**Kick-off memo: level-tool robot arm for bench cells**

Our small-assembly customers move parts between trays, presses and conveyors by hand. They need a compact four-axis vertical articulated robot arm that picks parts up and sets them down with the tool always facing straight down. We expect to build 300 a year. It is a middle-priced product: cost matters, but not ahead of accuracy.

**Work**
- Payload 5 kg, gripper included. Reach 680 mm from the base axis to the tool axis.
- At 500 mm out, the tool face must travel from 100 mm to 500 mm above the bench.
- Base travel at least ±150°, tool travel at least ±160°.
- With 1 kg: base 240°/s, the two arm joints 120°/s, tool 180°/s. Half of that is enough with 5 kg.
- The gripped load may have an inertia of 0.06 kg m² about the tool axis. It should reach full tool speed in 0.2 s.
- Repeatability ±0.05 mm, approached from the same side.
- Tool face level within 0.5° with 5 kg.

**Fitting in**
- Tool face to ISO 9409-1-31.5-4-M5.
- The bench has four M6 threads on a 220 × 170 mm rectangle. The arm's foot on the bench must stay within 280 × 230 mm.
- Total mass under 22 kg, so that two people can set it up.
- Supply 24 V DC, 500 W, from the cabinet under the bench, which also houses the drivers.

**Safety and surroundings**
- Indoor, dry, used all day. No grease may reach the parts.
- If power fails, the loaded arm must not drop. One person must be able to move it without drive power (ISO 10218-1).
- A runaway axis must be stopped mechanically without wrecking the arm.

Processes and suppliers are open.

The designer's answer:

**What the brief loads**

Five kilograms weigh 49 N. The worst pose is full reach. Sideways, 5 × 0.68² = 2.3 kg m² comes from the payload alone, and about 3.3 with the arm.

**1. Two 300 mm links and an 85 mm wrist offset**

With the lower arm leaning 80° and the forearm level, reach is 300 sin 80° + 300 + 85 = 680 mm. The shoulder is 195 mm above the bench and the tool face 43 mm below the wrist pivot. At 500 mm out, the forearm's +35° limit puts the tool face at about 570 mm. The 100 mm height needs a lean of 51° and a forearm angle of -53°, inside the limits of 80° and -58°.

**2. Both heavy drives stay on the turret**

A motor at the elbow would be simpler. But motor, brake and reducer weigh about 2.3 kg, which adds 2.3 × 9.81 × 0.295 = 6.7 N m to the 28 or so at the shoulder. The elbow's own 18 N m would react there too: 53 in all, over the rated 40. So the second drive turns a 125 mm crank at the shoulder, and a rod moves the forearm's tail.

**3. Rods keep the tool level**

A fifth motor at the wrist would have to hold 49 × 0.085 = 4.2 N m, more than the small tool reducer's rated 2.4, and would need a brake. Two more parallelograms do the job instead. A rear rod keeps the elbow plate level, and a front rod passes that on to the wrist.

**4. Torque, axis by axis**

| Axis | Needed | Available |
|---|---|---|
| Base | about 10 N m for a 150°/s² ramp with 5 kg | 16 rated, 44 peak |
| Lower arm | 49 × 0.295 = 14.5 from payload, about 28 in all | 40 rated, 70 peak |
| Forearm | 49 × 0.3 = 14.7 from payload, about 18 in all | 40 rated, 70 peak |
| Tool | 0.06 × 15.7 rad/s² = 0.9 N m | 2.4 rated, 4.8 peak |

Closed-loop steppers run from 24 V and suit the price. Three are 60 mm motors of 1.0 N m, and the tool has a 28 mm one. Each arm drive has a size 20 strain-wave unit, 100:1, whose cross-roller bearing also carries the lower arm or the crank. The tool has a size 8 unit. Each arm brake holds 0.5 × 100 = 50 N m, above both static loads.

**5. The base needs 63:1**

At 63:1 the loaded arm is 28 times the rotor's inertia. At 36:1 it would be 28 × (63/36)² = 86 times, too much for a stepper to control well. A 15:1 right-angle gearbox drives a 30-tooth pinion on a 126-tooth ring gear. The gearbox slides in a slot and is screwed tight where the flanks just touch, at the table's tightest place. An 80 × 96 × 8 cross-roller bearing carries the table.

**6. Bent rods, because straight ones collide**

When the arm folds, the drive rod's line passes 125 sin 15° = 32 mm from the elbow. A straight 18 mm bar would come within 23 mm of the axis, where the bearing hub has a 32 mm radius. With the forearm at +35°, the front rod's line passes 18 mm from the wrist pivot, whose boss has a 21.5 mm radius. Both rods therefore bow away.

At full reach the drive rod pulls 18 / (0.125 × sin 13°) = 640 N. Over a 51 mm bow that is 34 MPa in the 18 mm bar, and about 130 at the motor's peak, so S235 is enough. The eyes sit at up to 43° to the pull and bend at their threads, so they are 42CrMo4. Two flanged bearings in each eye stop the rod from rolling. The rear rod is a straight 12 mm turnbuckle, which trims the tool level.

**7. Joints without play**

The elbow shaft runs in two back-to-back pairs of 25 × 37 × 7 angular contact bearings. One pair sits in the lower arm, the other in the elbow plate's hub. The wrist has one 15 × 28 × 7 pair. End plates clamp the inner rings over ground spacers.

**8. Stops that give**

- **Base:** a toothed ring on the table's rim meets a urethane-sleeved post at 171°. A fixed tooth would pass the whole blow to the bearings. This ring slips at 52 to 78 N m, above the drive's 44. With the motor off, the turret's 13 J is spent in 13 / 52 = 0.25 rad, or 14°, with at most 78 / 0.07 = 1.1 kN on the post. A motor still driving at its peak leaves only 52 - 44 = 8 N m, and the slip can reach 13 / 8 = 1.6 rad, or 93°. So the driver must cut out at the stop, and the cables' slack beyond it has to be worked out.
- **Arm joints:** urethane buffers stand 1 to 2° past every limit. The lower arm's peak alone presses 70 / 0.03 = 2.3 kN on its front one. Three of them, on the crank and on the lower arm's hub, also keep the drive parallelogram from going flat.
- **Tool:** a smaller toothed ring on the tool flange meets a urethane buffer under the wrist's shelf at 165.5°. Against a fixed tooth, the motor's 4.8 N m alone could swing up to 2 × 4.8 = 9.6 in the small reducer, which bears about 9 in a rare blow, and the rotor's speed would add to that. This ring slips at 5.6 to 8.4 N m, above the 4.8 to which the driver limits the motor. With the motor off, the load's 0.3 J is spent in 0.3 / 5.6 = 0.05 rad, or 3°; against a driving motor it can take 0.3 / 0.8 = 0.38 rad, or 21°.

**9. Cables and release**

The arm motors' cables are clipped to a bracket behind the turret and hang in loops that give the base its slack. The wrist's thin cable runs behind the forearm, bows over the elbow and crosses the shoulder at its axis. Two guarded hold-to-run buttons release one brake each from a battery-backed rail.

**Making 300 a year**

- **Gear cover, motor adapters, plate hub, caps, tool flange:** 6061-T6, turned and drilled. The flange must be hard-anodised, so that its stop ring can slip without galling it; the model still has it bare.
- **Links, turret plate, uprights, wrist bracket, tool bar:** 6061-T6, milled from plate. The volume does not repay dies. Pockets and windows open to a face, so a plain cutter reaches them.
- **Base housing:** A356, sand-cast with 1° draft, then milled. From solid it would start as a billet of about 5 kg.
- **Table, bearing ring:** C45, turned. **Stop bar:** C45, milled.
- **Gears:** 42CrMo4 bought quenched and tempered, hobbed last on ground seats, so no quench moves the teeth.
- **Shafts, pins:** 42CrMo4, turned and ground. **Spacers, end plates, rear rod:** stainless, turned, with the matched spacers ground to one length.
- **Bent rods:** square bar, bent and tapped; their eyes are turned, milled flat and bored.
- **Stop dogs:** laser-cut, bores milled. **Cable bracket:** laser-cut and bent.
- **Encoder covers:** moulded PBT, 900 a year.
- **Bought:** motors, reducers, gearbox, bearings, rod ends, seals, buffers, plugs, fasteners.

**Putting it together**

1. Press the dowel into the bare table, then fit the stop ring. Lower bearing and table into the housing; add ring gear and sealed cover from below.
2. Fit pinion and motor to the gearbox, set the mesh, add the stop bar.
3. Bolt the base to its plate, then the turret plate to the table.
4. Build each upright with its reducer, motor and link on the bench, and set both on dowels. Add the rear rod's anchor and the cable bracket.
5. Press both dowels into the loose tool flange and the stop ring onto it, so that no press force passes through the reducer's bearing. Build the wrist and clamp it to the forearm.
6. Pass the elbow shaft through the lower arm and close the bearings.
7. Set each rod to 300 mm between centres, pin it, and level the tool with the rear rod.
8. Fit cables; test brakes, release and stops.

For service, the base motor comes off in place once its set screw is loosened, and each rod comes off with two pins. An arm motor leaves with its upright, because its end screw is reached from the output side.

**Check against the brief**

| Target | Verdict |
|---|---|
| 680 mm reach | met, 680 |
| 5 kg payload | met on static torque; tilting loads on the bearings to be tested |
| 100 to 500 mm height at 500 mm out | met, up to about 570 |
| Base ±150°, tool ±160° | met, ±170° and ±164° |
| Speeds | to be tested; full with 1 kg, half with 5 kg |
| Tool inertia | to be tested; it takes 0.9 of the reducer's 2.4 N m, but the motor must still give that at 3,000 rpm |
| ±0.05 mm, same side | to be tested |
| Level within 0.5° | to be tested; estimate 0.35° at forearm +35° |
| ISO tool face, bench threads | met; the face's pin hole carries a pressed-in dowel, so a gripper needs a hole to match |
| 280 × 230 mm on the bench | met by the foot, 250 × 200; the base motor overhangs it by 64 mm, and the cables' bulkhead needs its own opening in the bench, which the buyer has yet to be asked for |
| Under 22 kg | met, 19 kg |
| 24 V, 500 W | to be tested; rated torque times speed totals about 240 W before losses |
| No grease on parts | not met yet; the table and the reducers' motor sides have seals, but the tool reducer relies on its own output bearing, right above the parts; it needs an output seal, which isn't in the model yet |
| Holds on power failure, moved by one person | brakes met by torque; release to be tested |
| Survives a runaway | to be tested; every axis has a stop, and the tool's slips at 8.4 N m at most, under its reducer's 9; the base's slip under drive and the bending of the arm buffers' M8 studs come first, on paper |
| Used all day | not shown; reducer life and motor heat have to be worked out for a customer's real cycle |
| Middle price | not costed; needs quotes for 300 a year before release |

Trade-offs I accept:
- Approached from both sides, the base can show up to 0.2 mm of mesh play and 0.07 mm of gearbox play at full reach.
- The bent rods give: picking up 5 kg sinks the tool by an estimated 0.9 mm at full reach.
- Base and tool have no brake and can be turned by hand without power.
- After a hard crash of the base or the tool, its stop ring must be pushed back to its place.
- Some dowelled joints on the turret will need hand fitting. Slotting one of each upright's two dowel holes, as in the base, would spare it there, but isn't drawn.

design.py (build123d, millimetres) builds the pieces and their assembly, and ends with product, the parts list, where each made piece names the folder of its shop programs. Its other words: bodies: what moves as one, the first standing still; joins: how the copies of a body hold; joints: a tree, each at 0 in the pose drawn; flexible: thin and springy; stops: copies that meet at the end of a range; loops: pins that close a linkage; couples: gears, screws, belts and cables; cables: drawn only; order: each copy with the way it comes from, and how far; show: about six seconds of the product at work; stands: false if it is held, hung or bolted down; mounted: what a wall, door or bench holds; in_place: wound, tied or threaded where it sits; carries: the load of its use; yearly: how many are made in a year; spec: the ratings, loads, sizes and flows of such a product; drives: what moves each axis; tools: tool points with their payload; unit: two parts of one bought reducer or screw. Part 1 of 4:

FILE: design.py
"""Four-axis parallel-link robot arm: 680 mm reach, 5 kg payload, closed-loop steppers."""

import math
from functools import cache

from build123d import *


def reach(point, length, angle):
    """The point that lies a length away from another, at an angle."""
    return point[0] + length * math.cos(math.radians(angle)), point[1] + length * math.sin(math.radians(angle))


def circle_of(diameter, count, first=0):
    return [reach((0, 0), diameter / 2, first + 360 * k / count) for k in range(count)]


def corners_of(width, depth=None):
    return [(x * width / 2, y * (depth or width) / 2) for x, y in ((1, 1), (-1, 1), (-1, -1), (1, -1))]


# ------------------------------------------------------------------------------------------------ sizes
# Threads, fasteners and fits. A ..._THREAD is (size, depth); a bearing or seal is (bore, outside, width).
# Socket screws are class 10.9; those in metal go in with medium threadlocker, and nuts lock themselves or are jammed.
PITCH = {2: 0.4, 2.5: 0.45, 3: 0.5, 4: 0.7, 5: 0.8, 6: 1, 8: 1.25, 10: 1, 12: 1.25, 16: 1, 17: 1}  # fine from M10 up
TAP_DRILL = {3: 2.5, 4: 3.3, 5: 4.2, 6: 5, 8: 6.8, 10: 9, 12: 10.8}
CLEARANCE = {2: 2.2, 2.5: 2.9, 3: 3.4, 4: 4.5, 5: 5.5, 6: 6.6, 8: 9}
COUNTERBORE, HEAD_SINK = {2.5: 5, 3: 6, 4: 7.5, 5: 9.5, 6: 11, 8: 15}, {4: 4.5, 5: 5.5}
CAP_HEAD = {2.5: (4.5, 2), 3: (5.5, 2.5), 4: (7, 3), 5: (8.5, 4), 6: (10, 5), 8: (13, 6)}  # ISO 4762: head, key
PAN_HEAD = {2: (4, 1.6), 2.5: (5, 2.1), 3: (5.6, 2.4)}  # ISO 7045: head, height
SUNK_HEAD, SUNK_KEY = 2.24, {3: 2, 4: 2.5, 5: 3, 6: 4}  # ISO 10642: head over thread, key
DOWEL_L, DOWEL_ROOM = {3: 8, 4: 10, 5: 12}, 1  # ISO 2338; as a rule half is pressed in, and the other half has room behind it
DRILL_POINT = math.tan(math.radians(20))
LEAD_IN = 0.5  # chamfer on seats, spigots and shaft ends
DOWEL_LEAD_IN = 0.3
EDGE = 1  # chamfer round the links
PLAY = 0.04  # comes off every spigot
SLEEVE_PLAY, SLEEVE_EDGE = 0.1, 0.3  # of the spacers
AIR = 0.2  # round loose rings, and between the fixed and the turning parts of a bought unit
# Gaps that let screws clamp bearings and not their housing or shaft; a ring may be 0.12 under its width, a matched one 0.25
CLAMP_GAP, PAIR_GAP, STACK_GAP = 0.2, 0.8, 1.5  # under a cap over one ring, over two, and at the end of a shaft with up to four
SMALL_R, BLEND_R = 2, 6  # outside and inside corners of the plates

# Linkage, as (x, z) in the plane of the arm, which reaches toward -x
LINK = 300  # lower arm, forearm and the three rods
TOOL_OFFSET = 85
CRANK_R, TAIL_SKEW = 125, 3
REAR_R, REAR_ANGLE = 122, 27.5
FRONT_R, FRONT_ANGLE = 75, 131
LOWER_POSE, LOWER_RANGE = 52, (-27, 80)  # forward from upright
FORE_POSE, FORE_RANGE = -44, (-58, 35)  # up from level
BASE_RANGE, TOOL_RANGE = 170, 164
ELBOW_RANGE = (-72, 80)  # the sum of those two angles; the drive parallelogram would go flat at 93
OVERRUN = 2  # degrees from the end of a range to its buffer
LOWER_DIR, FORE_DIR, CRANK_DIR = 90 + LOWER_POSE, 180 - FORE_POSE, TAIL_SKEW - FORE_POSE

# Mounting plate
PLATE_L, PLATE_W, PLATE_T, PLATE_CENTRE = 250, 200, 10, (-20, 17)
PLATE_BOLTS = [(PLATE_CENTRE[0] + x, PLATE_CENTRE[1] + y) for x, y in corners_of(PLATE_L - 30, PLATE_W - 30)]

# Base housing; heights count from its feet
BASE_W, BASE_H = 130, 86
BASE_DRAFT = 1
FOOT_W, FOOT_H, FOOT_R, FOOT_SEAT_H = 35, 14, 4, 12.5
FOOT_BOLTS = corners_of(110)
FOOT_DOWELS = [(42, 57), (-42, -57)]
FOOT_SLOT = (6, 5.02)  # the first dowel's hole locates the base; the second's slot points at it and only clocks the base
LEG_FOOT, LEG_TOP, LEG_R, LEG_RECESS_R = (31, 64), (32.5, 55.5), 3, 9  # a leg's inner and outer face, below and above
ARCH_W, ARCH_H, ARCH_R = 72, 36, 5
HOOD_W, HOOD_END, HOOD_CORNER, CEILING = 71, 103, 6, 55  # the overhang above the gearbox
HOOD_STEP = 3  # its top lies below the drum's rim, from the stop bar outward
HOOD_RECESS_GAP, HOOD_RECESS_R = 2, 4  # milled into its end, clear of the gearbox's motor flange on every side

# Inside the base
SKIRT_D, COVER_D, COVER_T, COVER_BORE = 124, 120, 6, 73
CHAMBER_D, CHAMBER_TOP = 105, 72.5
SLEW_BORE, SLEW_D, SLEW_W, SLEW_Z = 80, 96, 8, 75  # cross-roller bearing 80 x 96 x 8
SLEW_INNER_SHOULDER, SLEW_OUTER_SHOULDER = 85, 92
RING_T, RING_SCREWS, RING_THREAD = BASE_H - SLEW_Z - SLEW_W, circle_of(111, 10), (3, 8)
COVER_SCREWS, COVER_THREAD = circle_of(112, 4, 45), (3, 8)
GREASE_Y, GREASE_Z, GREASE_THREAD = 65, 64, (6, 10)  # a plugged way through the hood's side to the pinion

# The base's stop. The dog is a ring with one tooth, which meets the urethane sleeve on the bar's post at 171 degrees. It sits on
# the table's rim on a tolerance ring that slips at 52 to 78 N m: over the drive's peak, and under the 91 that a shoulder's bearing
STOP_BAR_L, STOP_BAR_W, STOP_BAR_T, STOP_BAR_SINK, STOP_Y, STOP_CORNER = 60, 12, 8, 5, 70, 4
HOOD_STEP_Y = STOP_Y - STOP_BAR_W / 2
STOP_BAR_SCREWS, STOP_BAR_THREAD, STOP_SLEEVE, STOP_POST_D = [(-24, 0), (24, 0)], (4, 10), (9, 15, 6), 9.3
DOG_BORE, DOG_D, DOG_T, DOG_Z, DOG_TOOTH_W, DOG_REACH, DOG_BLEND_R, DOG_GRIP = 114, 123, 6, 89.5, 6, 75, 5, 0.08
BASE_STOP = 180 - math.degrees(math.asin((STOP_SLEEVE[1] + DOG_TOOTH_W) / 2 / STOP_Y))

# Table and its gears
TABLE_D, TABLE_T, TABLE_TOP, TABLE_BORE, TABLE_LIP_D = 112, 11, 98, 60, 118
TABLE_PILOT, TABLE_SINK, TABLE_SEAL = 2, 7, (70, 78, 5)
TABLE_SCREWS, TABLE_DOWEL = circle_of(100, 6), reach((0, 0), 50, 150)
GEAR_SCREWS, GEAR_THREAD, GEAR_DOWEL = circle_of(70, 6, 30), (4, 9.5), (35, 0)
MODULE, GEAR_TEETH, PINION_TEETH, BACKLASH = 0.8, 126, 30, 0.025
GEAR_END, GEAR_Z, GEAR_W, GEAR_TOP = 55.5, 62, 9, SLEW_Z + 4
# Both gears are cut from steel that is sold quenched and tempered, 30 HRC. They are hobbed last, on their ground seats, so that no
# quench moves the teeth and the pair runs true within 0.02. The flanks see 440 MPa on a loaded ramp, and 920 at the motor's peak.
# The gearbox's pilot slides in a slot: with the table at its tightest place the gearbox is slid in until the flanks just touch,
# unloaded, and screwed tight. That leaves 0 to 0.015 of play, 1 arcmin at most, and the mesh binds nowhere; it is drawn at its loosest.
# The pinion's end screw clamps it through a hardened washer, so that it never crosses the key's play.
MESH_SET, MESH_SLOT = 0.05, 0.5
PINION_Y = MODULE * (GEAR_TEETH + PINION_TEETH) / 2 - MESH_SET
PINION_Z, PINION_W, PINION_BORE = GEAR_Z - 0.5, GEAR_W + 1, 12
KEY_W, KEY_L, KEY_SEAT, KEYWAY_TO = 4, 8, 3.5, 7.8  # DIN 6885; seat and keyway count from the axis
PINION_WASHER, PINION_SCREW_ROOM = (5.3, 15, 2), (18, 79)

# Right-angle gearbox
GEARBOX_RATIO = 15
GEARBOX_W, GEARBOX_H, GEARBOX_FRONT, GEARBOX_MOTOR_FACE, GEARBOX_INPUT_Z = 48, 51, 26, 47, -24
GEARBOX_OFFSET = 8  # of its hypoid pinion
GEARBOX_FLANGE_W, GEARBOX_FLANGE_T, GEARBOX_MOTOR_FLANGE, GEARBOX_PILOT = 68, 6, 8, (32, 4)
GEARBOX_SCREWS, GEARBOX_THREAD = [(x, y) for x in (-29.5, 29.5) for y in (12, 31)], (5, 12)
GEARBOX_WASHER = (5.3, 10, 1)  # ISO 7089
GEARBOX_SET_Z, GEARBOX_PLUG = 18, 8  # the set screw, from the motor's face; the cap over it
GEARBOX_SEAM, GEARBOX_SEAM_Z = 0.4, 4  # between the two plates of its motor flange

# Turret
TURRET_L, TURRET_W, TURRET_T, TURRET_CORNER, TURRET_MOUTH = 148, 144, 12, 8, 3
TURRET_Z = PLATE_T + TABLE_TOP - TABLE_PILOT
SHOULDER_H = 77  # above the turret plate
UPRIGHT_T, LUG_L, LUG_H, LUG_R, LUG_SCREW_X = 25, 130, 10, 5, 57
WINDOW_W, WINDOW_H, WINDOW_R = 48, 22, 8
UPRIGHT_Y = (TURRET_W - UPRIGHT_T) / 2
DECK_HOLES, UPRIGHT_HOLE, SMALL_THREAD = [(-60, 0), (0, 60)], (34, -60), (3, 4)  # for the user's cable ties
LUG_DOWEL_X = 35
ANCHOR_T, ANCHOR_TIP_R, ANCHOR_HORN, ANCHOR_BELLY, ANCHOR_GAP = 10, 10, (32, 47), (96, 6), 1
ANCHOR_FOOT, ANCHOR_HEEL, ANCHOR_WAIST = 30, -58, -11
ANCHOR_SCREWS, ANCHOR_THREAD, ANCHOR_DOWEL = (-20, -30, -40), (5, 11), -50  # the screws stand close under the rear buffer
BUFFER_D, BUFFER_H, BUFFER_STUD, BUFFER_THREAD = 16, 20, 10, (8, 12)
SHORT_BUFFER_H, LONG_BUFFER_H = 15, 25  # on the lower arm's hub and on the crank; the wrist's cable passes over the short ones
BUFFER_STATIONS = (30, 45)  # along the lower arm, at front and rear
ELBOW_STOP_R, CRANK_STOP_R = 41, 48  # from the shoulder
BRACKET_T, BRACKET_W, BRACKET_Y, BRACKET_START, BRACKET_BEND_X = 5, 36, -28, 55, 139
BRACKET_R, BRACKET_ANGLE, BRACKET_LEG, BRACKET_CORNER, BRACKET_CLIPS = 8, 105, 67, 4, (29, 55)
BRACKET_SCREWS = [(64, BRACKET_Y + y) for y in (-9, 9)]
BRACKET_THIN_CLIP = sum(BRACKET_CLIPS) / 2
TURRET_POST, TURRET_POST_L, TURRET_CLIP_ANGLE = (27, -54), 55, -50  # on the near upright, from the shoulder; the cable's way there

# Arm drives: size 20 strain-wave units; z counts from the upright's outer face toward the output
ARM_RATIO = 100
REDUCER_D, REDUCER_FLANGE, REDUCER_SCREWS, ADAPTER_T = 93, 10, circle_of(82, 12), 15
REDUCER_SPIGOT, REDUCER_L, REDUCER_PILOT, REDUCER_THREAD = 72, 30, (64, 4), (5, 12)
REDUCER_CUP, REDUCER_OUTPUT, REDUCER_BORE = 51.6, 54, 14
OUTPUT_SCREWS, OUTPUT_DOWEL = circle_of(32, 8, 22.5), (22, 0)
OUTPUT_PILOT, OUTPUT_WEB, OUTPUT_BORE, OUTPUT_ROOM = 2, 12, 20, 48
ADAPTER_BORE, ADAPTER_RECESS, SHAFT_SEAL, O_RING = 16, 2, (10, 20, 5), (61, 1.5)

# 60 mm motors, with the usual 50 mm hole square and 36 mm pilot; z counts from the mounting face toward the shaft's end
MOTOR_W, MOTOR_NOTCH, MOTOR_SCREWS, MOTOR_PILOT = 60, 9.2, corners_of(50), (36, 1.5)
FRONT_L, STATOR_L, REAR_L, BRAKE_L, SENSOR_L = 6, 26, 22, 46, 13
BRAKE_Z = -FRONT_L - STATOR_L - REAR_L
LID_T, LID_DOME_D, LID_DOME_H, LID_DRAFT, LID_R, LID_SCREWS = 2, 50, 3, 3, 0.8, corners_of(49, 32)
SOCKET_W, SOCKET_H, SOCKET_MOUTH, SOCKET_SCREWS = 32, 5, (16, 7), [(-12.5, 0), (12.5, 0)]
PLUG_H, PLUG_NECK = 11, 6
EARTH_BOSS, EARTH_THREAD = (6, 6), (3, 6)  # the earth terminal beside the socket

# Inside those motors
MOTOR_SHAFT, MOTOR_SHAFT_L, MOTOR_FLAT_L, MOTOR_THREAD = 10, 24, 11, (4, 9)
ROTOR_D, MOTOR_BEARING, MOTOR_BEARING_Z, LEAD_WAY = 36, (10, 26, 8), (-7.5, -42), (0, -23.5)
ROTOR_GAP = 0.04  # between the ground rotor and the honed poles, in the wrist's motor too
BASE_ROTOR_TURN = 90  # the base rotor stands with its front flat toward the gearbox's set screw
BRAKE_D, BRAKE_BORE, BRAKE_DISC_D, BRAKE_FLOOR, BRAKE_POSTS, BRAKE_POST_D = 42, 18, 34, 6, circle_of(38.5, 3, 90), 3
BRAKE_POLE, BRAKE_GAP, BRAKE_TOP = -18, (-13.4, -10), -7
BRAKE_STROKE = 0.2  # of the armature; it is drawn released, with the disc midway
BRAKE_COIL, BRAKE_SPRING = (26, 36, -35), (18, 22, -30)  # bore, outside and seat
SENSOR_ROOM, SENSOR_FLOOR, REAR_ROOM = 51, 1.5, 40
BOARD_D, BOARD_T, BOARD_Z, BOARD_SCREWS = 45, 1.6, 9, [(-13, 13), (13, -13)]
BOARD_FLAT, BOARD_PLUG = -19, (0, -7)  # the lead passes the flat to a socket on the cover's side

# The encoder's turn counter: the shaft's gear drives the first and the third, and the first drives the second.
# Their four angles come back together only after 1800 turns
COUNTER_MODULE, COUNTER_BACKLASH, SHAFT_TEETH, COUNTER_TEETH = 0.5, 0.04, 33, (25, 27, 24)
COUNTER_ANGLE = 7 * 360 / COUNTER_TEETH[0]
FIRST_COUNTER = (COUNTER_MODULE * (SHAFT_TEETH + COUNTER_TEETH[0]) / 2, 0)
COUNTER_GEARS = [FIRST_COUNTER, reach(FIRST_COUNTER, COUNTER_MODULE * sum(COUNTER_TEETH[:2]) / 2, COUNTER_ANGLE),
                 (-COUNTER_MODULE * (SHAFT_TEETH + COUNTER_TEETH[2]) / 2, 0)]
# Each gear carries a diametral magnet 0.8 over its sensor. The counters' are a twelfth of the shaft's and stand 14 or more from it:
# they bend the shaft's 107 mT by 0.26 degrees at most, against a step of 1.8, and the board's controller takes that off by their
# measured angles. Even uncorrected, a counter reads its 43 mT within 3.5 degrees, and has 7.2 to spare at the least
ANGLE_MAGNET, COUNTER_MAGNET, MAGNET_Z, MAGNET_WALL, COUNTER_W = (5, 2), (2, 1), -7.3, 1, 3
# The shaft's gear is pressed on a stub with a flat, and each counter gear snaps over the two barbs of a split post
STUB_D, STUB_L, COUNTER_PIN, COUNTER_PIN_L, COUNTER_SLIT = 5, 4.5, 1.5, 3.4, 0.5
BARB_D, BARB_W, BARB_L, BARB_LAND, BARB_TIP = 1.8, 0.9, 0.8, 0.2, 1.3
SHAFT_GEAR_PRESS, COUNTER_PRESS = 0.06, 0.03  # come off the gears' bores for the stub and the magnets

# Layers of the linkage along y: the far face of each, and its thickness
LOWER_T, LOWER_BOSS_T = 34, 24
LOWER_Y = -TURRET_W / 2 + REDUCER_L - OUTPUT_PILOT + LOWER_T
LEVEL_Y, LEVEL_T = -9, 10
DRIVE_BEARING, FRONT_BEARING, BEARING_FLANGE = (8, 22, 7), (8, 19, 6), (3, 1.5)  # F608 and F698, two to an eye; the flange's step and width
EYE_W, PIN_SPACER, EYE_SPACER = 12, 8, 4.5  # the spacers keep a rod's lock nut 1 off the link, whichever way its corners stand
EYE_ROOM = 2 * (FRONT_BEARING[2] + EYE_SPACER)
FORE_Y, FORE_T = 32, 14
CRANK_Y = TURRET_W / 2 - REDUCER_L + OUTPUT_PILOT
CRANK_T = CRANK_Y - FORE_Y + FORE_T
FRONT_ROD_Y = LEVEL_Y + EYE_ROOM / 2
DRIVE_ROD_Y = FORE_Y - FORE_T - EYE_SPACER - DRIVE_BEARING[2]
REAR_ROD_Y = LEVEL_Y - LEVEL_T - PIN_SPACER - EYE_W / 2

# Lower arm and crank
LOWER_R, LOWER_STRAIGHT, LOWER_BLEND_R, ELBOW_R, LOWER_CHAMFER = 52, 70, 100, 33, 3
LOWER_FACE_HOLES, LOWER_BOSS_HOLES, TIE_THREAD = [(68, 0), (72, 32), (147, 0), (160, 0)], [(212, 0), (212, -20)], (4, 8)
LOWER_POCKET, LOWER_POCKET_BLEND = ((91, 41), (158, 36)), 1.5  # station and radius of its ends
LOWER_RIM_HOLE, LOWER_FLOOR_HOLES = (58, -35), [(130, -17), (130, 17)]
LOWER_RELIEF_R, LOWER_FLOOR = 100, 7
CLIP_THREAD = (4, 9.5)
CABLE_POST, POST_L, POST_FLATS, POST_STUD = LOWER_FACE_HOLES[2], 80, 7, 6
SHORT_POST, SHORT_POST_L = LOWER_FACE_HOLES[0], 45
CRANK_HUB_R, CRANK_TIP_R = 30, 13
CRANK_BOSS_R, HORN_W, HORN_BLEND_R = 60, 18, 12

# Elbow cap
CAP_D, CAP_T, CAP_SINK, CAP_SCREWS, CAP_THREAD = 62, 6, 3, circle_of(50, 4), (4, 10)

# Inside the elbow: two pairs of angular contact bearings 7805 on one shaft. Each pair stands back to back and is
# preloaded by the end plate; inner and outer spacers are ground to one length
ELBOW_BEARING, ELBOW_SPACER, ELBOW_LIP = (25, 37, 7), 6, 2
ELBOW_INNER_SHOULDER, ELBOW_OUTER_SHOULDER = 28.5, 33
ELBOW_FLANGE_D, ELBOW_FLANGE_T, ELBOW_SCREWS = 48, 8, circle_of(37, 8, 22.5)
ELBOW_SPIGOT, ELBOW_HOLLOW = (24, 8), (16, 35)
HUB_D, HUB_SPIGOT, HUB_SCREWS = 64, (44, 7), circle_of(53, 4, 45)
HUB_T = 2 * ELBOW_BEARING[2] + ELBOW_LIP - HUB_SPIGOT[1] - PAIR_GAP
END_PLATE_D, END_PLATE_T, END_GAP, END_THREAD = 28, 5, 0.5, (6, 13)
CAP_RECESS = END_PLATE_T + 1
ELBOW_SHOULDER = FORE_Y - FORE_T - LEVEL_Y - PAIR_GAP - HUB_T + ELBOW_LIP
ELBOW_JOURNAL = (ELBOW_SHOULDER, ELBOW_SHOULDER + 4 * ELBOW_BEARING[2] + 2 * ELBOW_SPACER - STACK_GAP)

# Elbow plate and its pivot block
LEVEL_TOP, LEVEL_FRONT, LEVEL_CHIN, LEVEL_NECK, LEVEL_THROAT_ANGLE = 66, -76, 25, -44, 162
BLOCK_L, BLOCK_TOP, BLOCK_SCREWS = 40, 84, [(-69, 31), (-47, 31)]
LEVEL_HOLE, BLOCK_HOLE = (33, 23), (-54, 77)
BLOCK_FOOT, BLOCK_CHEEK, BLOCK_THREAD, BLOCK_DOWEL = 12, 5, (4, 12), (-58, 31)

# Forearm: x runs from the elbow to the wrist, y toward its lower edge
FORE_BACK, FORE_BELLY, FORE_BELLY_R, FORE_TIP_R, TAIL_END, TAIL_UNDER = -20, (42, 45), 80, 19, -138, 8
FORE_WINDOWS, FORE_WINDOW_R = [[(36, -10), (122, -10), (141, 20), (66, 32)], [(153, -10), (238, -10), (248, 9), (175, 17)]], 5
FORE_SCREW_X, TIE_X, TIE_W, TIE_T, TIE_HEAD = 26, 202, 3.6, 1, 5  # a screw in its top edge; a cable tie round its lower rail
FORE_HUB_R, FORE_HUB_BLEND_R, FORE_CLIPS = 27, 12, [(36, 17), (148, 3)]

# Rods, eyes and pins. The two bent rods are square steel bar. Their eyes stand up to 43 degrees off the pull, so the shanks
# are sized for bending: 5 kg at full reach put 70 MPa into the drive rod's, and the motor's peak 260. Paired bearings keep these
# rods from rolling. Half a turn in at one eye and out at the other trims such a rod by 0.12; the rear rod is a turnbuckle.
ROD_GAP, ROD_BEND_R, ROD_CORNER, REAR_ROD_D = 25, 30, 1, 12
DRIVE_ROD_H, DRIVE_ROD_KNEE, DRIVE_EYE_D = 18, (234, -51), 28
FRONT_ROD_H, FRONT_ROD_KNEE, FRONT_EYE_D = 15, (64, -59), 24
DRIVE_THREAD, FRONT_THREAD, EYE_L, EYE_NECK, EYE_GRIP = (12, 23), (10, 23), 44, 15, 0.01
DRIVE_NUT, FRONT_NUT, REAR_NUT = (12, 18, 6), (10, 16, 5), (8, 13, 4)  # ISO 4035: thread, flats, height
EYE_D, EYE_T, PIN_HEAD_D, PIN_HEAD_T = 22, 9, 13, 3
ROD_THREAD, EYE_SHANK, EYE_THREAD_L = (8, 20), 42, 25  # the rear rod's ends, ISO 12240-4, series K
TOMMY_D, TOMMY_Z = 4, 35  # the cross hole that turns the rear rod
PIN_D, PIN_L, PIN_THREAD_L, PIN_RELIEF, PIN_KEY, PIN_SOCKET = 8, 47, 15, (6.2, 2.65), 4, 3
PIN_WASHER = (8.4, 16, 1.6)  # ISO 7089
PIN_JOURNAL = PIN_D - 0.01

# Wrist; heights count from its pivot
WRIST_T, WRIST_R, WRIST_LUG_R, WRIST_BLEND_R = 16, 25, 9, 4.5
WRIST_BROW, WRIST_NOTCH, WRIST_NAPE = (-55, -4), (-33, 18), (-10, 30)
SHELF_Z, SHELF_T, SHELF_BACK = -28, 10, -30
WRIST_GEAR_W, WRIST_GEAR_CORNER, WRIST_GEAR_FLANGE, WRIST_GEAR_SCREWS, WRIST_ADAPTER_T = 50, 3, 10, corners_of(40), 8
SMALL_W, SMALL_FRONT_L, SMALL_STATOR_L, SMALL_REAR_L, SMALL_CAP_L = 28, 7, 18, 9, 21
SMALL_PLATE_T, SMALL_NOTCH, SHELF_HOLES = 2.5, (5, 3), (-15, 15)
FLANGE_D, FLANGE_T, FLANGE_LIP = 60, 10, (66, LEAD_IN + DOG_T)  # the lip's diameter and height
# The tool's stop. Its dog sits on the flange's rim as the base's does on the table, on a tolerance ring that slips at 5.6 to 8.4 N m:
# over the drive's peak, and under the 9 that the reducer bears in a rare blow. It meets a buffer under the shelf at 165.5 degrees
TOOL_DOG_BORE, TOOL_DOG_D, TOOL_DOG_REACH, TOOL_STOP_R, TOOL_BUFFER_H = 62, 70, 48, 44, 10
TOOL_STOP = 180 - math.degrees(math.asin((BUFFER_D + DOG_TOOTH_W) / 2 / TOOL_STOP_R))
ISO_SPIGOT, ISO_RECESS, ISO_PIN = (40, 4), (20, 9), (15.75, 0)  # ISO 9409-1-31.5-4-M5
ISO_SCREWS, ISO_THREAD = circle_of(31.5, 4, 45), (5, 8)
BAR_L, BAR_W, BAR_T, BAR_CORNER = 125, 46, 9, 3
BAR_HOLES, BAR_PIN_DEPTH = corners_of(105, 24), 4
SHELF_CLIP = (-43, 19)  # from the pivot and from the arm's plane

# Inside the wrist: a preloaded pair of angular contact bearings 7902, and a size 8 strain-wave unit on a 28 mm motor
WRIST_BEARING, WRIST_SPACER, WRIST_INNER_SHOULDER, WRIST_OUTER_SHOULDER = (15, 28, 7), 8, 19, 24
WRIST_BOSS_D, WRIST_BOSS_H, WRIST_HEAD_T = 43, 21, 3
WRIST_CAP_T, WRIST_CAP_SPIGOT, WRIST_CAP_SCREWS, WRIST_CAP_THREAD = 4, 2, circle_of(35, 4, 45), (3, 8)
WRIST_SEAT_DEPTH = WRIST_CAP_SPIGOT + 2 * WRIST_BEARING[2] + WRIST_SPACER
WRIST_JOURNAL = 2 * WRIST_BEARING[2] + 2 * WRIST_SPACER + FORE_T - STACK_GAP
TOOL_RATIO = 100
WRIST_GEAR_SPIGOT, WRIST_GEAR_L, WRIST_GEAR_PILOT = 44, 13, (40, 2)
WRIST_GEAR_CUP, WRIST_GEAR_OUTPUT, WRIST_GEAR_BORE = 20.4, 34, 6
WRIST_SEAL, WRIST_O_RING, WRIST_ADAPTER_BORE = (5, 10, 2), (24, 1), 7
SMALL_SCREWS, SMALL_SINK, SMALL_PILOT, SMALL_SHAFT, SMALL_SHAFT_L, SMALL_ROTOR_D = corners_of(23), 5, (22, 1.5), 5, 15, 15
FLANGE_SCREWS, FLANGE_DOWEL = circle_of(13, 6), (-13, 0)

# Cables
THICK_CABLE, THIN_CABLE, CLIP_W, CLIP_T = 9, 6, 10, 1
OUTLET, OUTLET_SIZE = (290, -44), (70, 50, 4)
# Two guarded buttons behind the sockets release the brakes, one each, for as long as they are held
RELEASE_ROOM, RELEASE_BUTTONS, RELEASE_THREAD = 24, [(15, 36), (-15, 36)], 16
RELEASE_GUARD, RELEASE_CAP, RELEASE_SINK, RELEASE_STROKE = (20, 8), (14, 3), 1, 2
OUTLET_SOCKETS, LINE_PLUG, LINE_THREAD = corners_of(30, 26), (20, 20), 17

# Pivots
SHOULDER = (0, TURRET_Z + TURRET_T + SHOULDER_H)
ELBOW = reach(SHOULDER, LINK, LOWER_DIR)
WRIST = reach(ELBOW, LINK, FORE_DIR)
REAR_PIVOT, FRONT_PIVOT = reach((0, 0), REAR_R, REAR_ANGLE), reach((0, 0), FRONT_R, FRONT_ANGLE)
CRANK_PIN, TAIL_PIN = reach(SHOULDER, CRANK_R, CRANK_DIR), reach(ELBOW, CRANK_R, CRANK_DIR)
ANCHOR_PIN, REAR_PIN = reach(SHOULDER, REAR_R, REAR_ANGLE), reach(ELBOW, REAR_R, REAR_ANGLE)
FRONT_PIN, LUG_PIN = reach(ELBOW, FRONT_R, FRONT_ANGLE), reach(WRIST, FRONT_R, FRONT_ANGLE)


def buffer_place(station, lean, side):
    """Where a buffer stands, from the shoulder, that the lower arm's edge meets at this lean."""
    return reach(reach((0, 0), station, 90 + lean), LOWER_R + BUFFER_D / 2, 90 + lean + 90 * side)


FRONT_BUFFER = buffer_place(BUFFER_STATIONS[0], LOWER_RANGE[1] + OVERRUN, 1)
REAR_BUFFER = buffer_place(BUFFER_STATIONS[1], LOWER_RANGE[0] - OVERRUN, -1)
# A buffer on the crank meets one on the lower arm's hub before the drive parallelogram goes flat, and another before the
# wrist folds onto the lower arm
BUFFER_ARC = 2 * math.degrees(math.asin(BUFFER_D / 2 / ELBOW_STOP_R))
STRETCH_ANGLE = 90 - TAIL_SKEW + ELBOW_RANGE[1] + OVERRUN + BUFFER_ARC
FOLD_ANGLE = 90 - TAIL_SKEW + ELBOW_RANGE[0] - OVERRUN / 2 - BUFFER_ARC
CRANK_BUFFER, HUB_BUFFERS = (ELBOW_STOP_R, 0), [reach((0, 0), ELBOW_STOP_R, -angle) for angle in (STRETCH_ANGLE, FOLD_ANGLE)]
# A buffer on the far upright ends the forearm's travel: the crank's flank meets it on the way up, and its horn on the way down
FLANK_ARC = math.degrees(math.acos((CRANK_HUB_R - CRANK_TIP_R) / CRANK_R) - math.acos((CRANK_HUB_R + BUFFER_D / 2) / CRANK_STOP_R))
HORN_ARC = math.degrees(math.asin((HORN_W + BUFFER_D) / 2 / CRANK_STOP_R))
FAR_BUFFER = reach((0, 0), CRANK_STOP_R, TAIL_SKEW - FORE_RANGE[1] - OVERRUN - FLANK_ARC)
HORN_ANGLE = FORE_RANGE[0] - FORE_RANGE[1] - 2 * OVERRUN - FLANK_ARC - HORN_ARC

# ------------------------------------------------------------------------------------------------ features
UP = (Align.CENTER, Align.CENTER, Align.MIN)
DOWN = (Align.CENTER, Align.CENTER, Align.MAX)
OVER = Rot(180, 0, 0)


class Turned(BasePartObject):
    """A body of revolution about z, from its half section as (diameter, z)."""

    def __init__(self, section, mode=Mode.ADD):
        with BuildPart() as body:
            with BuildSketch(Plane.XZ):
                Polygon(*[(d / 2, z) for d, z in section], align=None)
            revolve(axis=Axis.Z)
        super().__init__(body.part, mode=mode)


def ring(bore, outside, low, high, mode=Mode.ADD):
    Turned([(bore, low), (outside, low), (outside, high), (bore, high)], mode)


def cut_down(section):
    """Cuts a round hole from the current places downward; section runs from its mouth to its floor."""
    Turned([(0, section[0][1]), *section, *([(0, section[-1][1])] if section[-1][0] else [])], Mode.SUBTRACT)


def plain_hole(d, depth):
    cut_down([(d, 0), (d, -depth)])


def drilled_hole(d, depth):
    cut_down([(d, 0), (d, -depth), (0, -depth - d / 2 * DRILL_POINT)])


def tapped_hole(size, depth):
    """A blind thread, with the tap drill three pitches deeper."""
    core, end = TAP_DRILL[size], depth + 3 * PITCH[size]
    cut_down([(size, 0), (size, -depth), (core, -depth), (core, -end), (0, -end - core / 2 * DRILL_POINT)])


def dowel_hole(d, room=0):
    """A blind reamed H7 hole for half a dowel."""
    depth = DOWEL_L[d] / 2 + room
    core, end = d - 0.2, depth + 1
    cut_down([(d + 2 * DOWEL_LEAD_IN, 0), (d, -DOWEL_LEAD_IN), (d, -depth), (core, -depth), (core, -end), (0, -end - core / 2 * DRILL_POINT)])


def seat(d, depth):
    """An H7 bore with its lead-in."""
    cut_down([(d + 2 * LEAD_IN, 0), (d, -LEAD_IN), (d, -depth)])


def bored_hole(size, depth, sink=None):
    sink = sink or HEAD_SINK[size]
    cut_down([(COUNTERBORE[size], 0), (COUNTERBORE[size], -sink), (CLEARANCE[size], -sink), (CLEARANCE[size], -depth)])


def pin_hole(depth):
    """A reamed hole for a rod pin, with its head let in."""
    cut_down([(PIN_HEAD_D + 1, 0), (PIN_HEAD_D + 1, -PIN_HEAD_T), (PIN_D, -PIN_HEAD_T), (PIN_D, -depth)])


def sunk_hole(size, depth):
    head = SUNK_HEAD * size
    cut_down([(head, 0), (CLEARANCE[size], (CLEARANCE[size] - head) / 2), (CLEARANCE[size], -depth)])


def above(points, z):
    """Places on a face that looks up."""
    return Locations(*[(x, y, z) for x, y in points])


def below(points, z=0):
    """Places on a face that looks down."""
    return Locations(*[Pos(x, y, z) * OVER for x, y in points])


def break_rims(builder, *rims, size=LEAD_IN):
    """Chamfers the circular edges given as (diameter, z)."""
    circles = builder.edges().filter_by(GeomType.CIRCLE)
    chamfer([e for e in circles if any(abs(2 * e.radius - d) + abs(e.arc_center.Z - z) < 0.001 for d, z in rims)], size)


def vertices_at(sketch, *points):
    return [sketch.vertices().sort_by_distance((*point, 0))[0] for point in points]


def tangent(point, centre, radius, side):
    """Where a line from the point touches a circle; side 1 leaves the circle on the line's right."""
    toward = math.degrees(math.atan2(point[1] - centre[1], point[0] - centre[0]))
    return reach(centre, radius, toward - side * math.degrees(math.acos(radius / math.dist(point, centre))))


def taper(start, start_r, end, end_r):
    """Two circles on the x axis and the tangents between them."""
    angle = math.degrees(math.acos((start_r - end_r) / (end - start)))
    a, b = reach((start, 0), start_r, angle), reach((end, 0), end_r, angle)
    with BuildSketch() as outline:
        with BuildLine():
            Line(a, b)
            ThreePointArc(b, (end + end_r, 0), (b[0], -b[1]))
            Line((b[0], -b[1]), (a[0], -a[1]))
            ThreePointArc((a[0], -a[1]), (start - start_r, 0), a)
        make_face()
    return outline.sketch


def cut_square(length, width, corner):
    """A rectangle with its corners cut off."""
    with BuildSketch() as outline:
        Rectangle(length, width)
        chamfer(outline.vertices(), corner)
    return outline.sketch


def spacer(bore, outside, length):
    with BuildPart() as part:
        ring(bore, outside, 0, length)
        chamfer(part.edges().filter_by(GeomType.CIRCLE), SLEEVE_EDGE)
    return part.part


# ------------------------------------------------------------------------------------------------ base
def make_mounting_plate():
    with BuildPart() as plate:
        with BuildSketch(), Locations(PLATE_CENTRE):
            RectangleRounded(PLATE_L, PLATE_W, SMALL_R)
        extrude(amount=PLATE_T)
        with above(FOOT_BOLTS, PLATE_T):
            plain_hole(8, PLATE_T)
        with above(FOOT_DOWELS, PLATE_T):
            dowel_hole(5)
        with above(PLATE_BOLTS, PLATE_T):
            sunk_hole(6, PLATE_T)
    return plate.part


def drafted(size, rise):
    """A width of the casting, so far above the place where it has that size."""
    return size - 2 * rise * math.tan(math.radians(BASE_DRAFT))


def housing_skin(bottom, top):
    """The outside of the base casting between two heights: drum, four legs and the hood."""
    foot_centre = (BASE_W - FOOT_W) / 2
    with BuildPart() as leg:
        for z, (inner, outer) in ((FOOT_H - 1, LEG_FOOT), (top, LEG_TOP)):
            with BuildSketch(Plane.XY.offset(z)), Locations((inner, inner)):
                RectangleRounded(outer - inner, outer - inner, LEG_R, align=Align.MIN)
        loft()
        with BuildSketch(Plane.XY.offset(FOOT_H - 1)), Locations(FOOT_BOLTS[0]), Locations((-LEG_RECESS_R, -LEG_RECESS_R)):
            RectangleRounded(FOOT_W, FOOT_W, LEG_RECESS_R, align=Align.MIN)
        extrude(amount=top, taper=-BASE_DRAFT, mode=Mode.SUBTRACT)
        with BuildSketch(Plane.XY.offset(bottom)), Locations((foot_centre, foot_centre)):
            RectangleRounded(drafted(FOOT_W, bottom), drafted(FOOT_W, bottom), FOOT_R)
        extrude(amount=FOOT_H - bottom, taper=BASE_DRAFT)
    with BuildPart() as skin:
        Turned([(0, bottom), (drafted(BASE_W, bottom - ARCH_H), bottom), (drafted(BASE_W, top - ARCH_H), top), (0, top)])
        with PolarLocations(0, 4):
            add(leg.part)
        with BuildSketch(Plane.XY.offset(bottom)), Locations((0, HOOD_END / 2)):
            add(cut_square(drafted(HOOD_W, bottom - CEILING), drafted(HOOD_END, bottom - CEILING), HOOD_CORNER))
        extrude(amount=top - bottom, taper=BASE_DRAFT)
    return skin.part


def housing_arches(bottom, ceiling, length):
    """The room between the legs: three low arches, and the gearbox's bay up to a ceiling."""
    low = drafted(ARCH_W, bottom - CEILING)
    with BuildPart() as arch:
        with BuildSketch(Plane.XZ.offset(ARCH_W / 2 + ARCH_R)) as outline:
            high = drafted(ARCH_W, ARCH_H - CEILING)
            Polygon((-low / 2, bottom), (low / 2, bottom), (high / 2, ARCH_H), (-high / 2, ARCH_H), align=None)
            fillet(outline.vertices().group_by(Axis.Y)[-1], ARCH_R)
        extrude(amount=length - ARCH_W / 2 - ARCH_R)
    with BuildPart() as room:
        Turned([(0, bottom), (drafted(SKIRT_D, bottom - ARCH_H), bottom), (SKIRT_D, ARCH_H), (0, ARCH_H)])
        with Locations(Rot(0, 0, -90), Rot(0, 0, 0), Rot(0, 0, 90)):
            add(arch.part)
        with BuildSketch(Plane.XZ):
            high = drafted(ARCH_W, ceiling - CEILING)
            Polygon((-low / 2, bottom), (low / 2, bottom), (high / 2, ceiling), (-high / 2, ceiling), align=None)
        extrude(amount=BASE_W / 2 - HOOD_END - length)
    return room.part


def grease_port():
    """The mouth of the grease way, in the hood's side, with z pointing out."""
    return Pos(drafted(HOOD_W, GREASE_Z - CEILING) / 2, GREASE_Y, GREASE_Z) * Rot(0, 90 - BASE_DRAFT, 0)


def hood_recess():
    """The floor of the recess in the hood's end, as a sketch that looks along +y; it runs out below and at one side."""
    floor = PINION_Y + GEARBOX_MOTOR_FACE - GEARBOX_MOTOR_FLANGE - HOOD_RECESS_GAP
    corner = (GEARBOX_OFFSET - MOTOR_W / 2 - HOOD_RECESS_GAP, floor, CEILING + GEARBOX_INPUT_Z + MOTOR_W / 2 + HOOD_RECESS_GAP)
    with BuildSketch(Plane(origin=corner, x_dir=(1, 0, 0), z_dir=(0, 1, 0))) as recess:
        RectangleRounded(HOOD_W, MOTOR_W / 2, HOOD_RECESS_R, align=Align.MIN)
    return recess.sketch


def foot_slot(rim=0):
    """The slot for the second foot dowel, along the line to the first, as a sketch on the feet."""
    (x0, y0), (x1, y1) = FOOT_DOWELS
    with BuildSketch() as slot, Locations(FOOT_DOWELS[1]):
        SlotOverall(*[size + 2 * rim for size in FOOT_SLOT], rotation=math.degrees(math.atan2(y0 - y1, x0 - x1)))
    return slot.sketch


def make_base_housing():
    with BuildPart() as housing:
        add(housing_skin(0, BASE_H))
        with Locations((0, HOOD_STEP_Y, BASE_H)):
            Box(BASE_W, HOOD_END, HOOD_STEP, align=(Align.CENTER, Align.MIN, Align.MAX), mode=Mode.SUBTRACT)
        hood, drum = (face.edges() for face in housing.faces().filter_by(Plane.XY).sort_by(Axis.Z)[-2:])
        chamfer(hood.sort_by(Axis.Y)[-3:] + drum.filter_by(GeomType.CIRCLE).sort_by(SortBy.LENGTH)[-3:], EDGE)
        add(housing_arches(-1, CEILING, BASE_W), mode=Mode.SUBTRACT)
        extrude(hood_recess(), GEARBOX_MOTOR_FLANGE, mode=Mode.SUBTRACT)
        with below([(0, 0)], ARCH_H):
            seat(COVER_D, CEILING + COVER_T - ARCH_H)
            plain_hole(CHAMBER_D, CHAMBER_TOP - ARCH_H)
            plain_hole(SLEW_OUTER_SHOULDER, BASE_H)
        with above([(0, 0)], BASE_H):
            seat(COVER_D, RING_T + CLAMP_GAP)
        with above([(0, 0)], BASE_H - RING_T - CLAMP_GAP):
            seat(SLEW_D, SLEW_W - CLAMP_GAP)
        with BuildSketch(Plane.XY.offset(CEILING)), Locations((0, PINION_Y)):
            SlotCenterToCenter(MESH_SLOT, GEARBOX_PILOT[0], rotation=90)
        extrude(amount=CHAMBER_TOP - CEILING, mode=Mode.SUBTRACT)
        with BuildSketch(Plane.XY.offset(CEILING)), Locations((0, PINION_Y)):
            SlotCenterToCenter(MESH_SLOT, GEARBOX_PILOT[0] + 2 * LEAD_IN, rotation=90)
        extrude(amount=LEAD_IN, taper=45, mode=Mode.SUBTRACT)
        with below([(0, PINION_Y)], CEILING):
            plain_hole(PINION_SCREW_ROOM[0], PINION_SCREW_ROOM[1] - CEILING)
        with above(RING_SCREWS, BASE_H - RING_T - CLAMP_GAP):
            tapped_hole(*RING_THREAD)
        with below(COVER_SCREWS, CEILING + COVER_T):
            tapped_hole(*COVER_THREAD)
        with below([(x, PINION_Y + y) for x, y in GEARBOX_SCREWS], CEILING):
            tapped_hole(*GEARBOX_THREAD)
        with Locations(grease_port()):
            plain_hole(*GREASE_THREAD)
            plain_hole(TAP_DRILL[GREASE_THREAD[0]], HOOD_W / 3)
        with BuildSketch(Plane.XY.offset(BASE_H)), Locations((0, STOP_Y)):
            RectangleRounded(STOP_BAR_L, STOP_BAR_W, STOP_CORNER)
        extrude(amount=-STOP_BAR_SINK, mode=Mode.SUBTRACT)
        with above([(x, STOP_Y) for x, _ in STOP_BAR_SCREWS], BASE_H - STOP_BAR_SINK):
            tapped_hole(*STOP_BAR_THREAD)
        with above(FOOT_BOLTS, FOOT_H):
            bored_hole(8, FOOT_H, FOOT_H - FOOT_SEAT_H)
        with below(FOOT_DOWELS[:1]):
            dowel_hole(5, DOWEL_ROOM)
        extrude(foot_slot(), DOWEL_L[5] / 2 + DOWEL_ROOM, mode=Mode.SUBTRACT)
        extrude(foot_slot(DOWEL_LEAD_IN), DOWEL_LEAD_IN, taper=45, mode=Mode.SUBTRACT)
    return housing.part


def make_table():
    shoulder, disc = SLEW_Z + SLEW_W, TABLE_TOP - TABLE_T
    end = GEAR_TOP + AIR
    with BuildPart() as table:
        Turned([(TABLE_BORE, end), (SLEW_BORE, end), (SLEW_BORE, shoulder), (SLEW_INNER_SHOULDER, shoulder),
                (SLEW_INNER_SHOULDER, disc), (TABLE_LIP_D, disc), (TABLE_LIP_D, DOG_Z), (TABLE_D - PLAY, DOG_Z),
                (TABLE_D - PLAY, TABLE_TOP), (TABLE_BORE, TABLE_TOP)])
        break_rims(table, (SLEW_BORE, end), (TABLE_D - PLAY, TABLE_TOP), (TABLE_LIP_D, disc), (TABLE_BORE, TABLE_TOP))
        with above(GEAR_SCREWS, TABLE_TOP):
            bored_hole(4, TABLE_TOP - end, TABLE_SINK)
        with above(TABLE_SCREWS, TABLE_TOP):
            plain_hole(5, TABLE_T)
        with above([TABLE_DOWEL], TABLE_TOP):
            dowel_hole(5)
        with below([GEAR_DOWEL], end):
            dowel_hole(4, DOWEL_ROOM)
    return table.part


def involute_wheel(teeth, module=MODULE, backlash=BACKLASH):
    """The outline of a spur gear with a tooth on +x."""
    pitch, pressure = module * teeth / 2, math.radians(20)
    base, root, tip = pitch * math.cos(pressure), pitch - 1.25 * module, pitch + module
    flank = (root, pitch + 0.4 * module, tip)  # each flank is one arc, which meets the involute at these radii

    def half_tooth(r):
        angle = math.acos(min(base / r, 1))
        thickness = math.pi * module / 2 - backlash
        return math.degrees(thickness / 2 / pitch + math.tan(pressure) - pressure - math.tan(angle) + angle)

    with BuildSketch() as wheel:
        with BuildLine() as outline:
            edges = []
            for k in range(teeth):
                middle = 360 * k / teeth
                rise = [reach((0, 0), r, middle - half_tooth(r)) for r in flank]
                fall = [reach((0, 0), r, middle + half_tooth(r)) for r in flank[::-1]]
                after = reach((0, 0), root, middle + 360 / teeth - half_tooth(root))
                edges += [Edge.make_three_point_arc(*rise), Edge.make_line(rise[-1], fall[0]),
                          Edge.make_three_point_arc(*fall), Edge.make_line(fall[-1], after)]
            add(edges)
        make_face(outline.edges())
    return wheel.sketch


def make_ring_gear(toothed=True):
    track, web = TABLE_SEAL[0], GEAR_Z + GEAR_W
    with BuildPart() as gear:
        Turned([(TABLE_BORE, GEAR_END), (track, GEAR_END), (track, GEAR_Z - LEAD_IN), (track + 2 * LEAD_IN, GEAR_Z),
                (SLEW_INNER_SHOULDER + 2 * EDGE, GEAR_Z), (SLEW_INNER_SHOULDER + 2 * EDGE, web), (SLEW_INNER_SHOULDER, web + EDGE),
                (SLEW_INNER_SHOULDER, SLEW_Z), (SLEW_BORE, SLEW_Z), (SLEW_BORE, GEAR_TOP), (TABLE_BORE, GEAR_TOP)])
        break_rims(gear, (SLEW_BORE, GEAR_TOP), (track, GEAR_END), (TABLE_BORE, GEAR_END))
        with BuildSketch(Plane.XY.offset(GEAR_Z)):
            if toothed:
                add(involute_wheel(GEAR_TEETH))
            else:
                Circle(MODULE * (GEAR_TEETH / 2 + 1))
            Circle(SLEW_BORE / 2, mode=Mode.SUBTRACT)
        extrude(amount=GEAR_W)
        with above(GEAR_SCREWS, GEAR_TOP):
            tapped_hole(*GEAR_THREAD)
        with above([GEAR_DOWEL], GEAR_TOP):
            dowel_hole(4)
    return gear.part

def make_pinion(toothed=True):
    with BuildPart() as pinion:
        with BuildSketch():
            if toothed:
                add(involute_wheel(PINION_TEETH))
            else:
                Circle(MODULE * (PINION_TEETH / 2 + 1))
        extrude(amount=PINION_W)
        with below([(0, 0)]):
            seat(PINION_BORE, PINION_W)
        if toothed:
            Box(KEYWAY_TO, KEY_W, PINION_W, align=(Align.MIN, Align.CENTER, Align.MIN), mode=Mode.SUBTRACT)
    return pinion.part


def make_bearing_ring():
    with BuildPart() as part:
        ring(SLEW_OUTER_SHOULDER, COVER_D - AIR, 0, RING_T)
        break_rims(part, (COVER_D - AIR, 0))
        with above(RING_SCREWS, RING_T):
            sunk_hole(3, RING_T)
    return part.part


def make_gear_cover():
    with BuildPart() as cover:
        ring(COVER_BORE, COVER_D - AIR, 0, COVER_T)
        break_rims(cover, (COVER_D - AIR, COVER_T))
        with above([(0, 0)], COVER_T):
            seat(TABLE_SEAL[1], TABLE_SEAL[2])
        with below(COVER_SCREWS):
            sunk_hole(3, COVER_T)
        with above([(0, PINION_Y)], COVER_T):  # notch for the gearbox's pilot
            plain_hole(GEARBOX_PILOT[0] + 2 * MESH_SLOT, COVER_T)
    return cover.part


def make_stop_bar():
    with BuildPart() as bar:
        with BuildSketch():
            RectangleRounded(STOP_BAR_L - SLEEVE_PLAY, STOP_BAR_W - SLEEVE_PLAY, STOP_CORNER)
        extrude(amount=STOP_BAR_T)
        chamfer(bar.edges().group_by(Axis.Z)[0], LEAD_IN)
        with above([(0, 0)], STOP_BAR_T):
            Cylinder(STOP_POST_D / 2, STOP_SLEEVE[2], align=UP)
        break_rims(bar, (STOP_POST_D, STOP_BAR_T + STOP_SLEEVE[2]))
        with above(STOP_BAR_SCREWS, STOP_BAR_T):
            bored_hole(4, STOP_BAR_T)
    return bar.part


def stop_dog(bore, outside, tip):
    """A ring with one tooth, which points to -y."""
    with BuildPart() as dog:
        with BuildSketch() as outline:
            Circle(outside / 2)
            Rectangle(DOG_TOOTH_W, tip, align=(Align.CENTER, Align.MAX))
            fillet(vertices_at(outline, *[(x * DOG_TOOTH_W / 2, -outside / 2) for x in (-1, 1)]), DOG_BLEND_R)
            fillet(outline.vertices().group_by(Axis.Y)[0], EDGE)
        extrude(amount=DOG_T)
        with below([(0, 0)]):
            seat(bore, DOG_T)
    return dog.part


def make_stop_dog():
    """It lies on the table's lip, shut in by the turret plate."""
    return stop_dog(DOG_BORE, DOG_D, DOG_REACH)


# ------------------------------------------------------------------------------------------------ turret
def make_turret_plate():
    with BuildPart() as plate:
        extrude(cut_square(TURRET_L, TURRET_W, TURRET_CORNER), TURRET_T)
        with above([(0, 0)], TURRET_T):
            cut_down([(TABLE_BORE + 2 * TURRET_MOUTH, 0), (TABLE_BORE, -TURRET_MOUTH), (TABLE_BORE, -TURRET_T)])
        with below([(0, 0)]):
            seat(TABLE_D, TABLE_PILOT)
        with above(TABLE_SCREWS, TURRET_T):
            bored_hole(5, TURRET_T)
        with below([TABLE_DOWEL], TABLE_PILOT):
            dowel_hole(5, DOWEL_ROOM)
        with above(corners_of(2 * LUG_SCREW_X, 2 * UPRIGHT_Y), TURRET_T):
            plain_hole(6, TURRET_T)
        with above(corners_of(2 * LUG_DOWEL_X, 2 * UPRIGHT_Y), TURRET_T):
            dowel_hole(5)
        with above([*BRACKET_SCREWS, *DECK_HOLES], TURRET_T):
            plain_hole(4, TURRET_T)
    return plate.part


def make_upright():
    """Origin on the shoulder axis in the outer face; z runs inward and y up."""
    half, foot = REDUCER_D / 2, -SHOULDER_H
    with BuildPart() as upright:
        with BuildSketch() as outline:
            Circle(half)
            Rectangle(REDUCER_D, SHOULDER_H, align=(Align.CENTER, Align.MAX))
            with Locations((0, foot)):
                Rectangle(LUG_L, LUG_H, align=(Align.CENTER, Align.MIN))
                RectangleRounded(WINDOW_W, 2 * WINDOW_H, WINDOW_R, mode=Mode.SUBTRACT)
            fillet(vertices_at(outline, (half, foot + LUG_H), (-half, foot + LUG_H)), LUG_R)
        extrude(amount=UPRIGHT_T)
        with below([(0, 0)]):
            seat(REDUCER_SPIGOT, UPRIGHT_T)
        with below(REDUCER_SCREWS):
            tapped_hole(*REDUCER_THREAD)
        with below([UPRIGHT_HOLE]):
            tapped_hole(*SMALL_THREAD)
        with above([(-FRONT_BUFFER[0], FRONT_BUFFER[1]), FAR_BUFFER], UPRIGHT_T):  # each upright uses one of the two
            tapped_hole(*BUFFER_THREAD)
        with above([(-TURRET_POST[0], TURRET_POST[1])], UPRIGHT_T):
            tapped_hole(*TIE_THREAD)
        with Locations(Plane(origin=(0, foot, UPRIGHT_T / 2), x_dir=(1, 0, 0), z_dir=(0, -1, 0))):
            with Locations((-LUG_SCREW_X, 0), (LUG_SCREW_X, 0)):
                plain_hole(CLEARANCE[6], LUG_H)
            with Locations((-LUG_DOWEL_X, 0), (LUG_DOWEL_X, 0)):
                dowel_hole(5, DOWEL_ROOM)
        with Locations(Plane(origin=(-half, 0, UPRIGHT_T - ANCHOR_T / 2), x_dir=(0, 1, 0), z_dir=(-1, 0, 0))):
            with Locations(*[(y, 0) for y in ANCHOR_SCREWS]):
                tapped_hole(*ANCHOR_THREAD)
            with Locations((ANCHOR_DOWEL, 0)):
                dowel_hole(4)
    return upright.part


def make_motor_adapter():
    """The motor's face is z = 0."""
    with BuildPart() as adapter:
        ring(ADAPTER_BORE, REDUCER_D, 0, ADAPTER_T)
        break_rims(adapter, (REDUCER_D, 0), size=EDGE)
        break_rims(adapter, (REDUCER_D, ADAPTER_T))
        with below([(0, 0)]):
            seat(MOTOR_PILOT[0], ADAPTER_RECESS)
        with below([(0, 0)], ADAPTER_RECESS):
            seat(*SHAFT_SEAL[1:])
        with above([(0, 0)], ADAPTER_T):
            seat(REDUCER_PILOT[0], REDUCER_PILOT[1] + END_GAP)
        with below(REDUCER_SCREWS):
            plain_hole(CLEARANCE[5], ADAPTER_T)
        with below(MOTOR_SCREWS):
            tapped_hole(*MOTOR_THREAD)
    return adapter.part


def make_rod_anchor():
    """Origin on the shoulder axis in the inner face."""
    front, back, hug_r = REDUCER_D / 2, REDUCER_D / 2 + ANCHOR_FOOT, REDUCER_D / 2 + ANCHOR_GAP
    start, hug = [(x, math.sqrt(hug_r ** 2 - x ** 2)) for x in (front, ANCHOR_HORN[0])]
    under, over = tangent(ANCHOR_BELLY, REAR_PIVOT, ANCHOR_TIP_R, -1), tangent(ANCHOR_HORN, REAR_PIVOT, ANCHOR_TIP_R, 1)
    with BuildPart() as anchor:
        with BuildSketch() as outline:
            with BuildLine():
                Polyline(start, (front, ANCHOR_HEEL), (back, ANCHOR_HEEL), (back, ANCHOR_WAIST), ANCHOR_BELLY, under)
                ThreePointArc(under, reach(REAR_PIVOT, ANCHOR_TIP_R, REAR_ANGLE), over)
                Polyline(over, ANCHOR_HORN, hug)
                RadiusArc(hug, start, hug_r)
            make_face()
            fillet(vertices_at(outline, (back, ANCHOR_WAIST), ANCHOR_BELLY), BLEND_R)
        extrude(amount=ANCHOR_T)
        with above([REAR_PIVOT], ANCHOR_T):
            seat(PIN_D, ANCHOR_T)
        with above([REAR_BUFFER], ANCHOR_T):
            plain_hole(BUFFER_THREAD[0], ANCHOR_T)
        with Locations(Plane(origin=(front, 0, ANCHOR_T / 2), x_dir=(0, 1, 0), z_dir=(-1, 0, 0))):
            with Locations(*[(y, 0) for y in ANCHOR_SCREWS]):
                plain_hole(CLEARANCE[5], ANCHOR_FOOT)
            with Locations((ANCHOR_DOWEL, 0)):
                dowel_hole(4, DOWEL_ROOM)
    return anchor.part


def bracket_leg():
    """The cable bracket's leg: origin where its bend ends on the inner face, x up the leg, z off that face."""
    x, z = reach((BRACKET_BEND_X, BRACKET_T + BRACKET_R), BRACKET_R, BRACKET_ANGLE - 90)
    return Pos(x, BRACKET_Y, z) * Rot(0, -BRACKET_ANGLE, 0)


def make_cable_bracket():
    centre = (BRACKET_BEND_X, BRACKET_T + BRACKET_R)
    with BuildPart() as bracket:
        with BuildSketch(Plane.XZ.offset(-BRACKET_Y)):
            with BuildLine():
                ends = []
                for r in (BRACKET_R, BRACKET_R + BRACKET_T):
                    bend = CenterArc(centre, r, -90, BRACKET_ANGLE)
                    foot = Line((BRACKET_START, centre[1] - r), bend @ 0)
                    leg = PolarLine(bend @ 1, BRACKET_LEG, BRACKET_ANGLE)
                    ends.append((foot @ 0, leg @ 1))
                for pair in zip(*ends):
                    Line(*pair)
            make_face()
        extrude(amount=BRACKET_W / 2, both=True)
        short = [e for e in bracket.edges().filter_by(GeomType.LINE) if abs(e.length - BRACKET_T) < 0.001]
        fillet([e for e in short if e.center().X < BRACKET_START + 1 or e.center().Z > BRACKET_LEG / 2], BRACKET_CORNER)
        with above(BRACKET_SCREWS, BRACKET_T):
            plain_hole(CLEARANCE[4], BRACKET_T)
        with Locations(bracket_leg()), Locations(*[(x, 0) for x in (*BRACKET_CLIPS, BRACKET_THIN_CLIP)]):
            plain_hole(CLEARANCE[4], BRACKET_T)
    return bracket.part


# ------------------------------------------------------------------------------------------------ links
# Each lies flat, with x along it, z = 0 on its far face and z toward the near side.
def output_seat():
    """Seat, screws and dowel for a reducer's output, in the face at the current place."""
    seat(REDUCER_OUTPUT, OUTPUT_PILOT)
    plain_hole(OUTPUT_BORE, OUTPUT_PILOT + OUTPUT_WEB)
    with above(OUTPUT_SCREWS, -OUTPUT_PILOT):
        plain_hole(CLEARANCE[6], OUTPUT_WEB)
    with above([OUTPUT_DOWEL], -OUTPUT_PILOT):
        dowel_hole(5, DOWEL_ROOM)
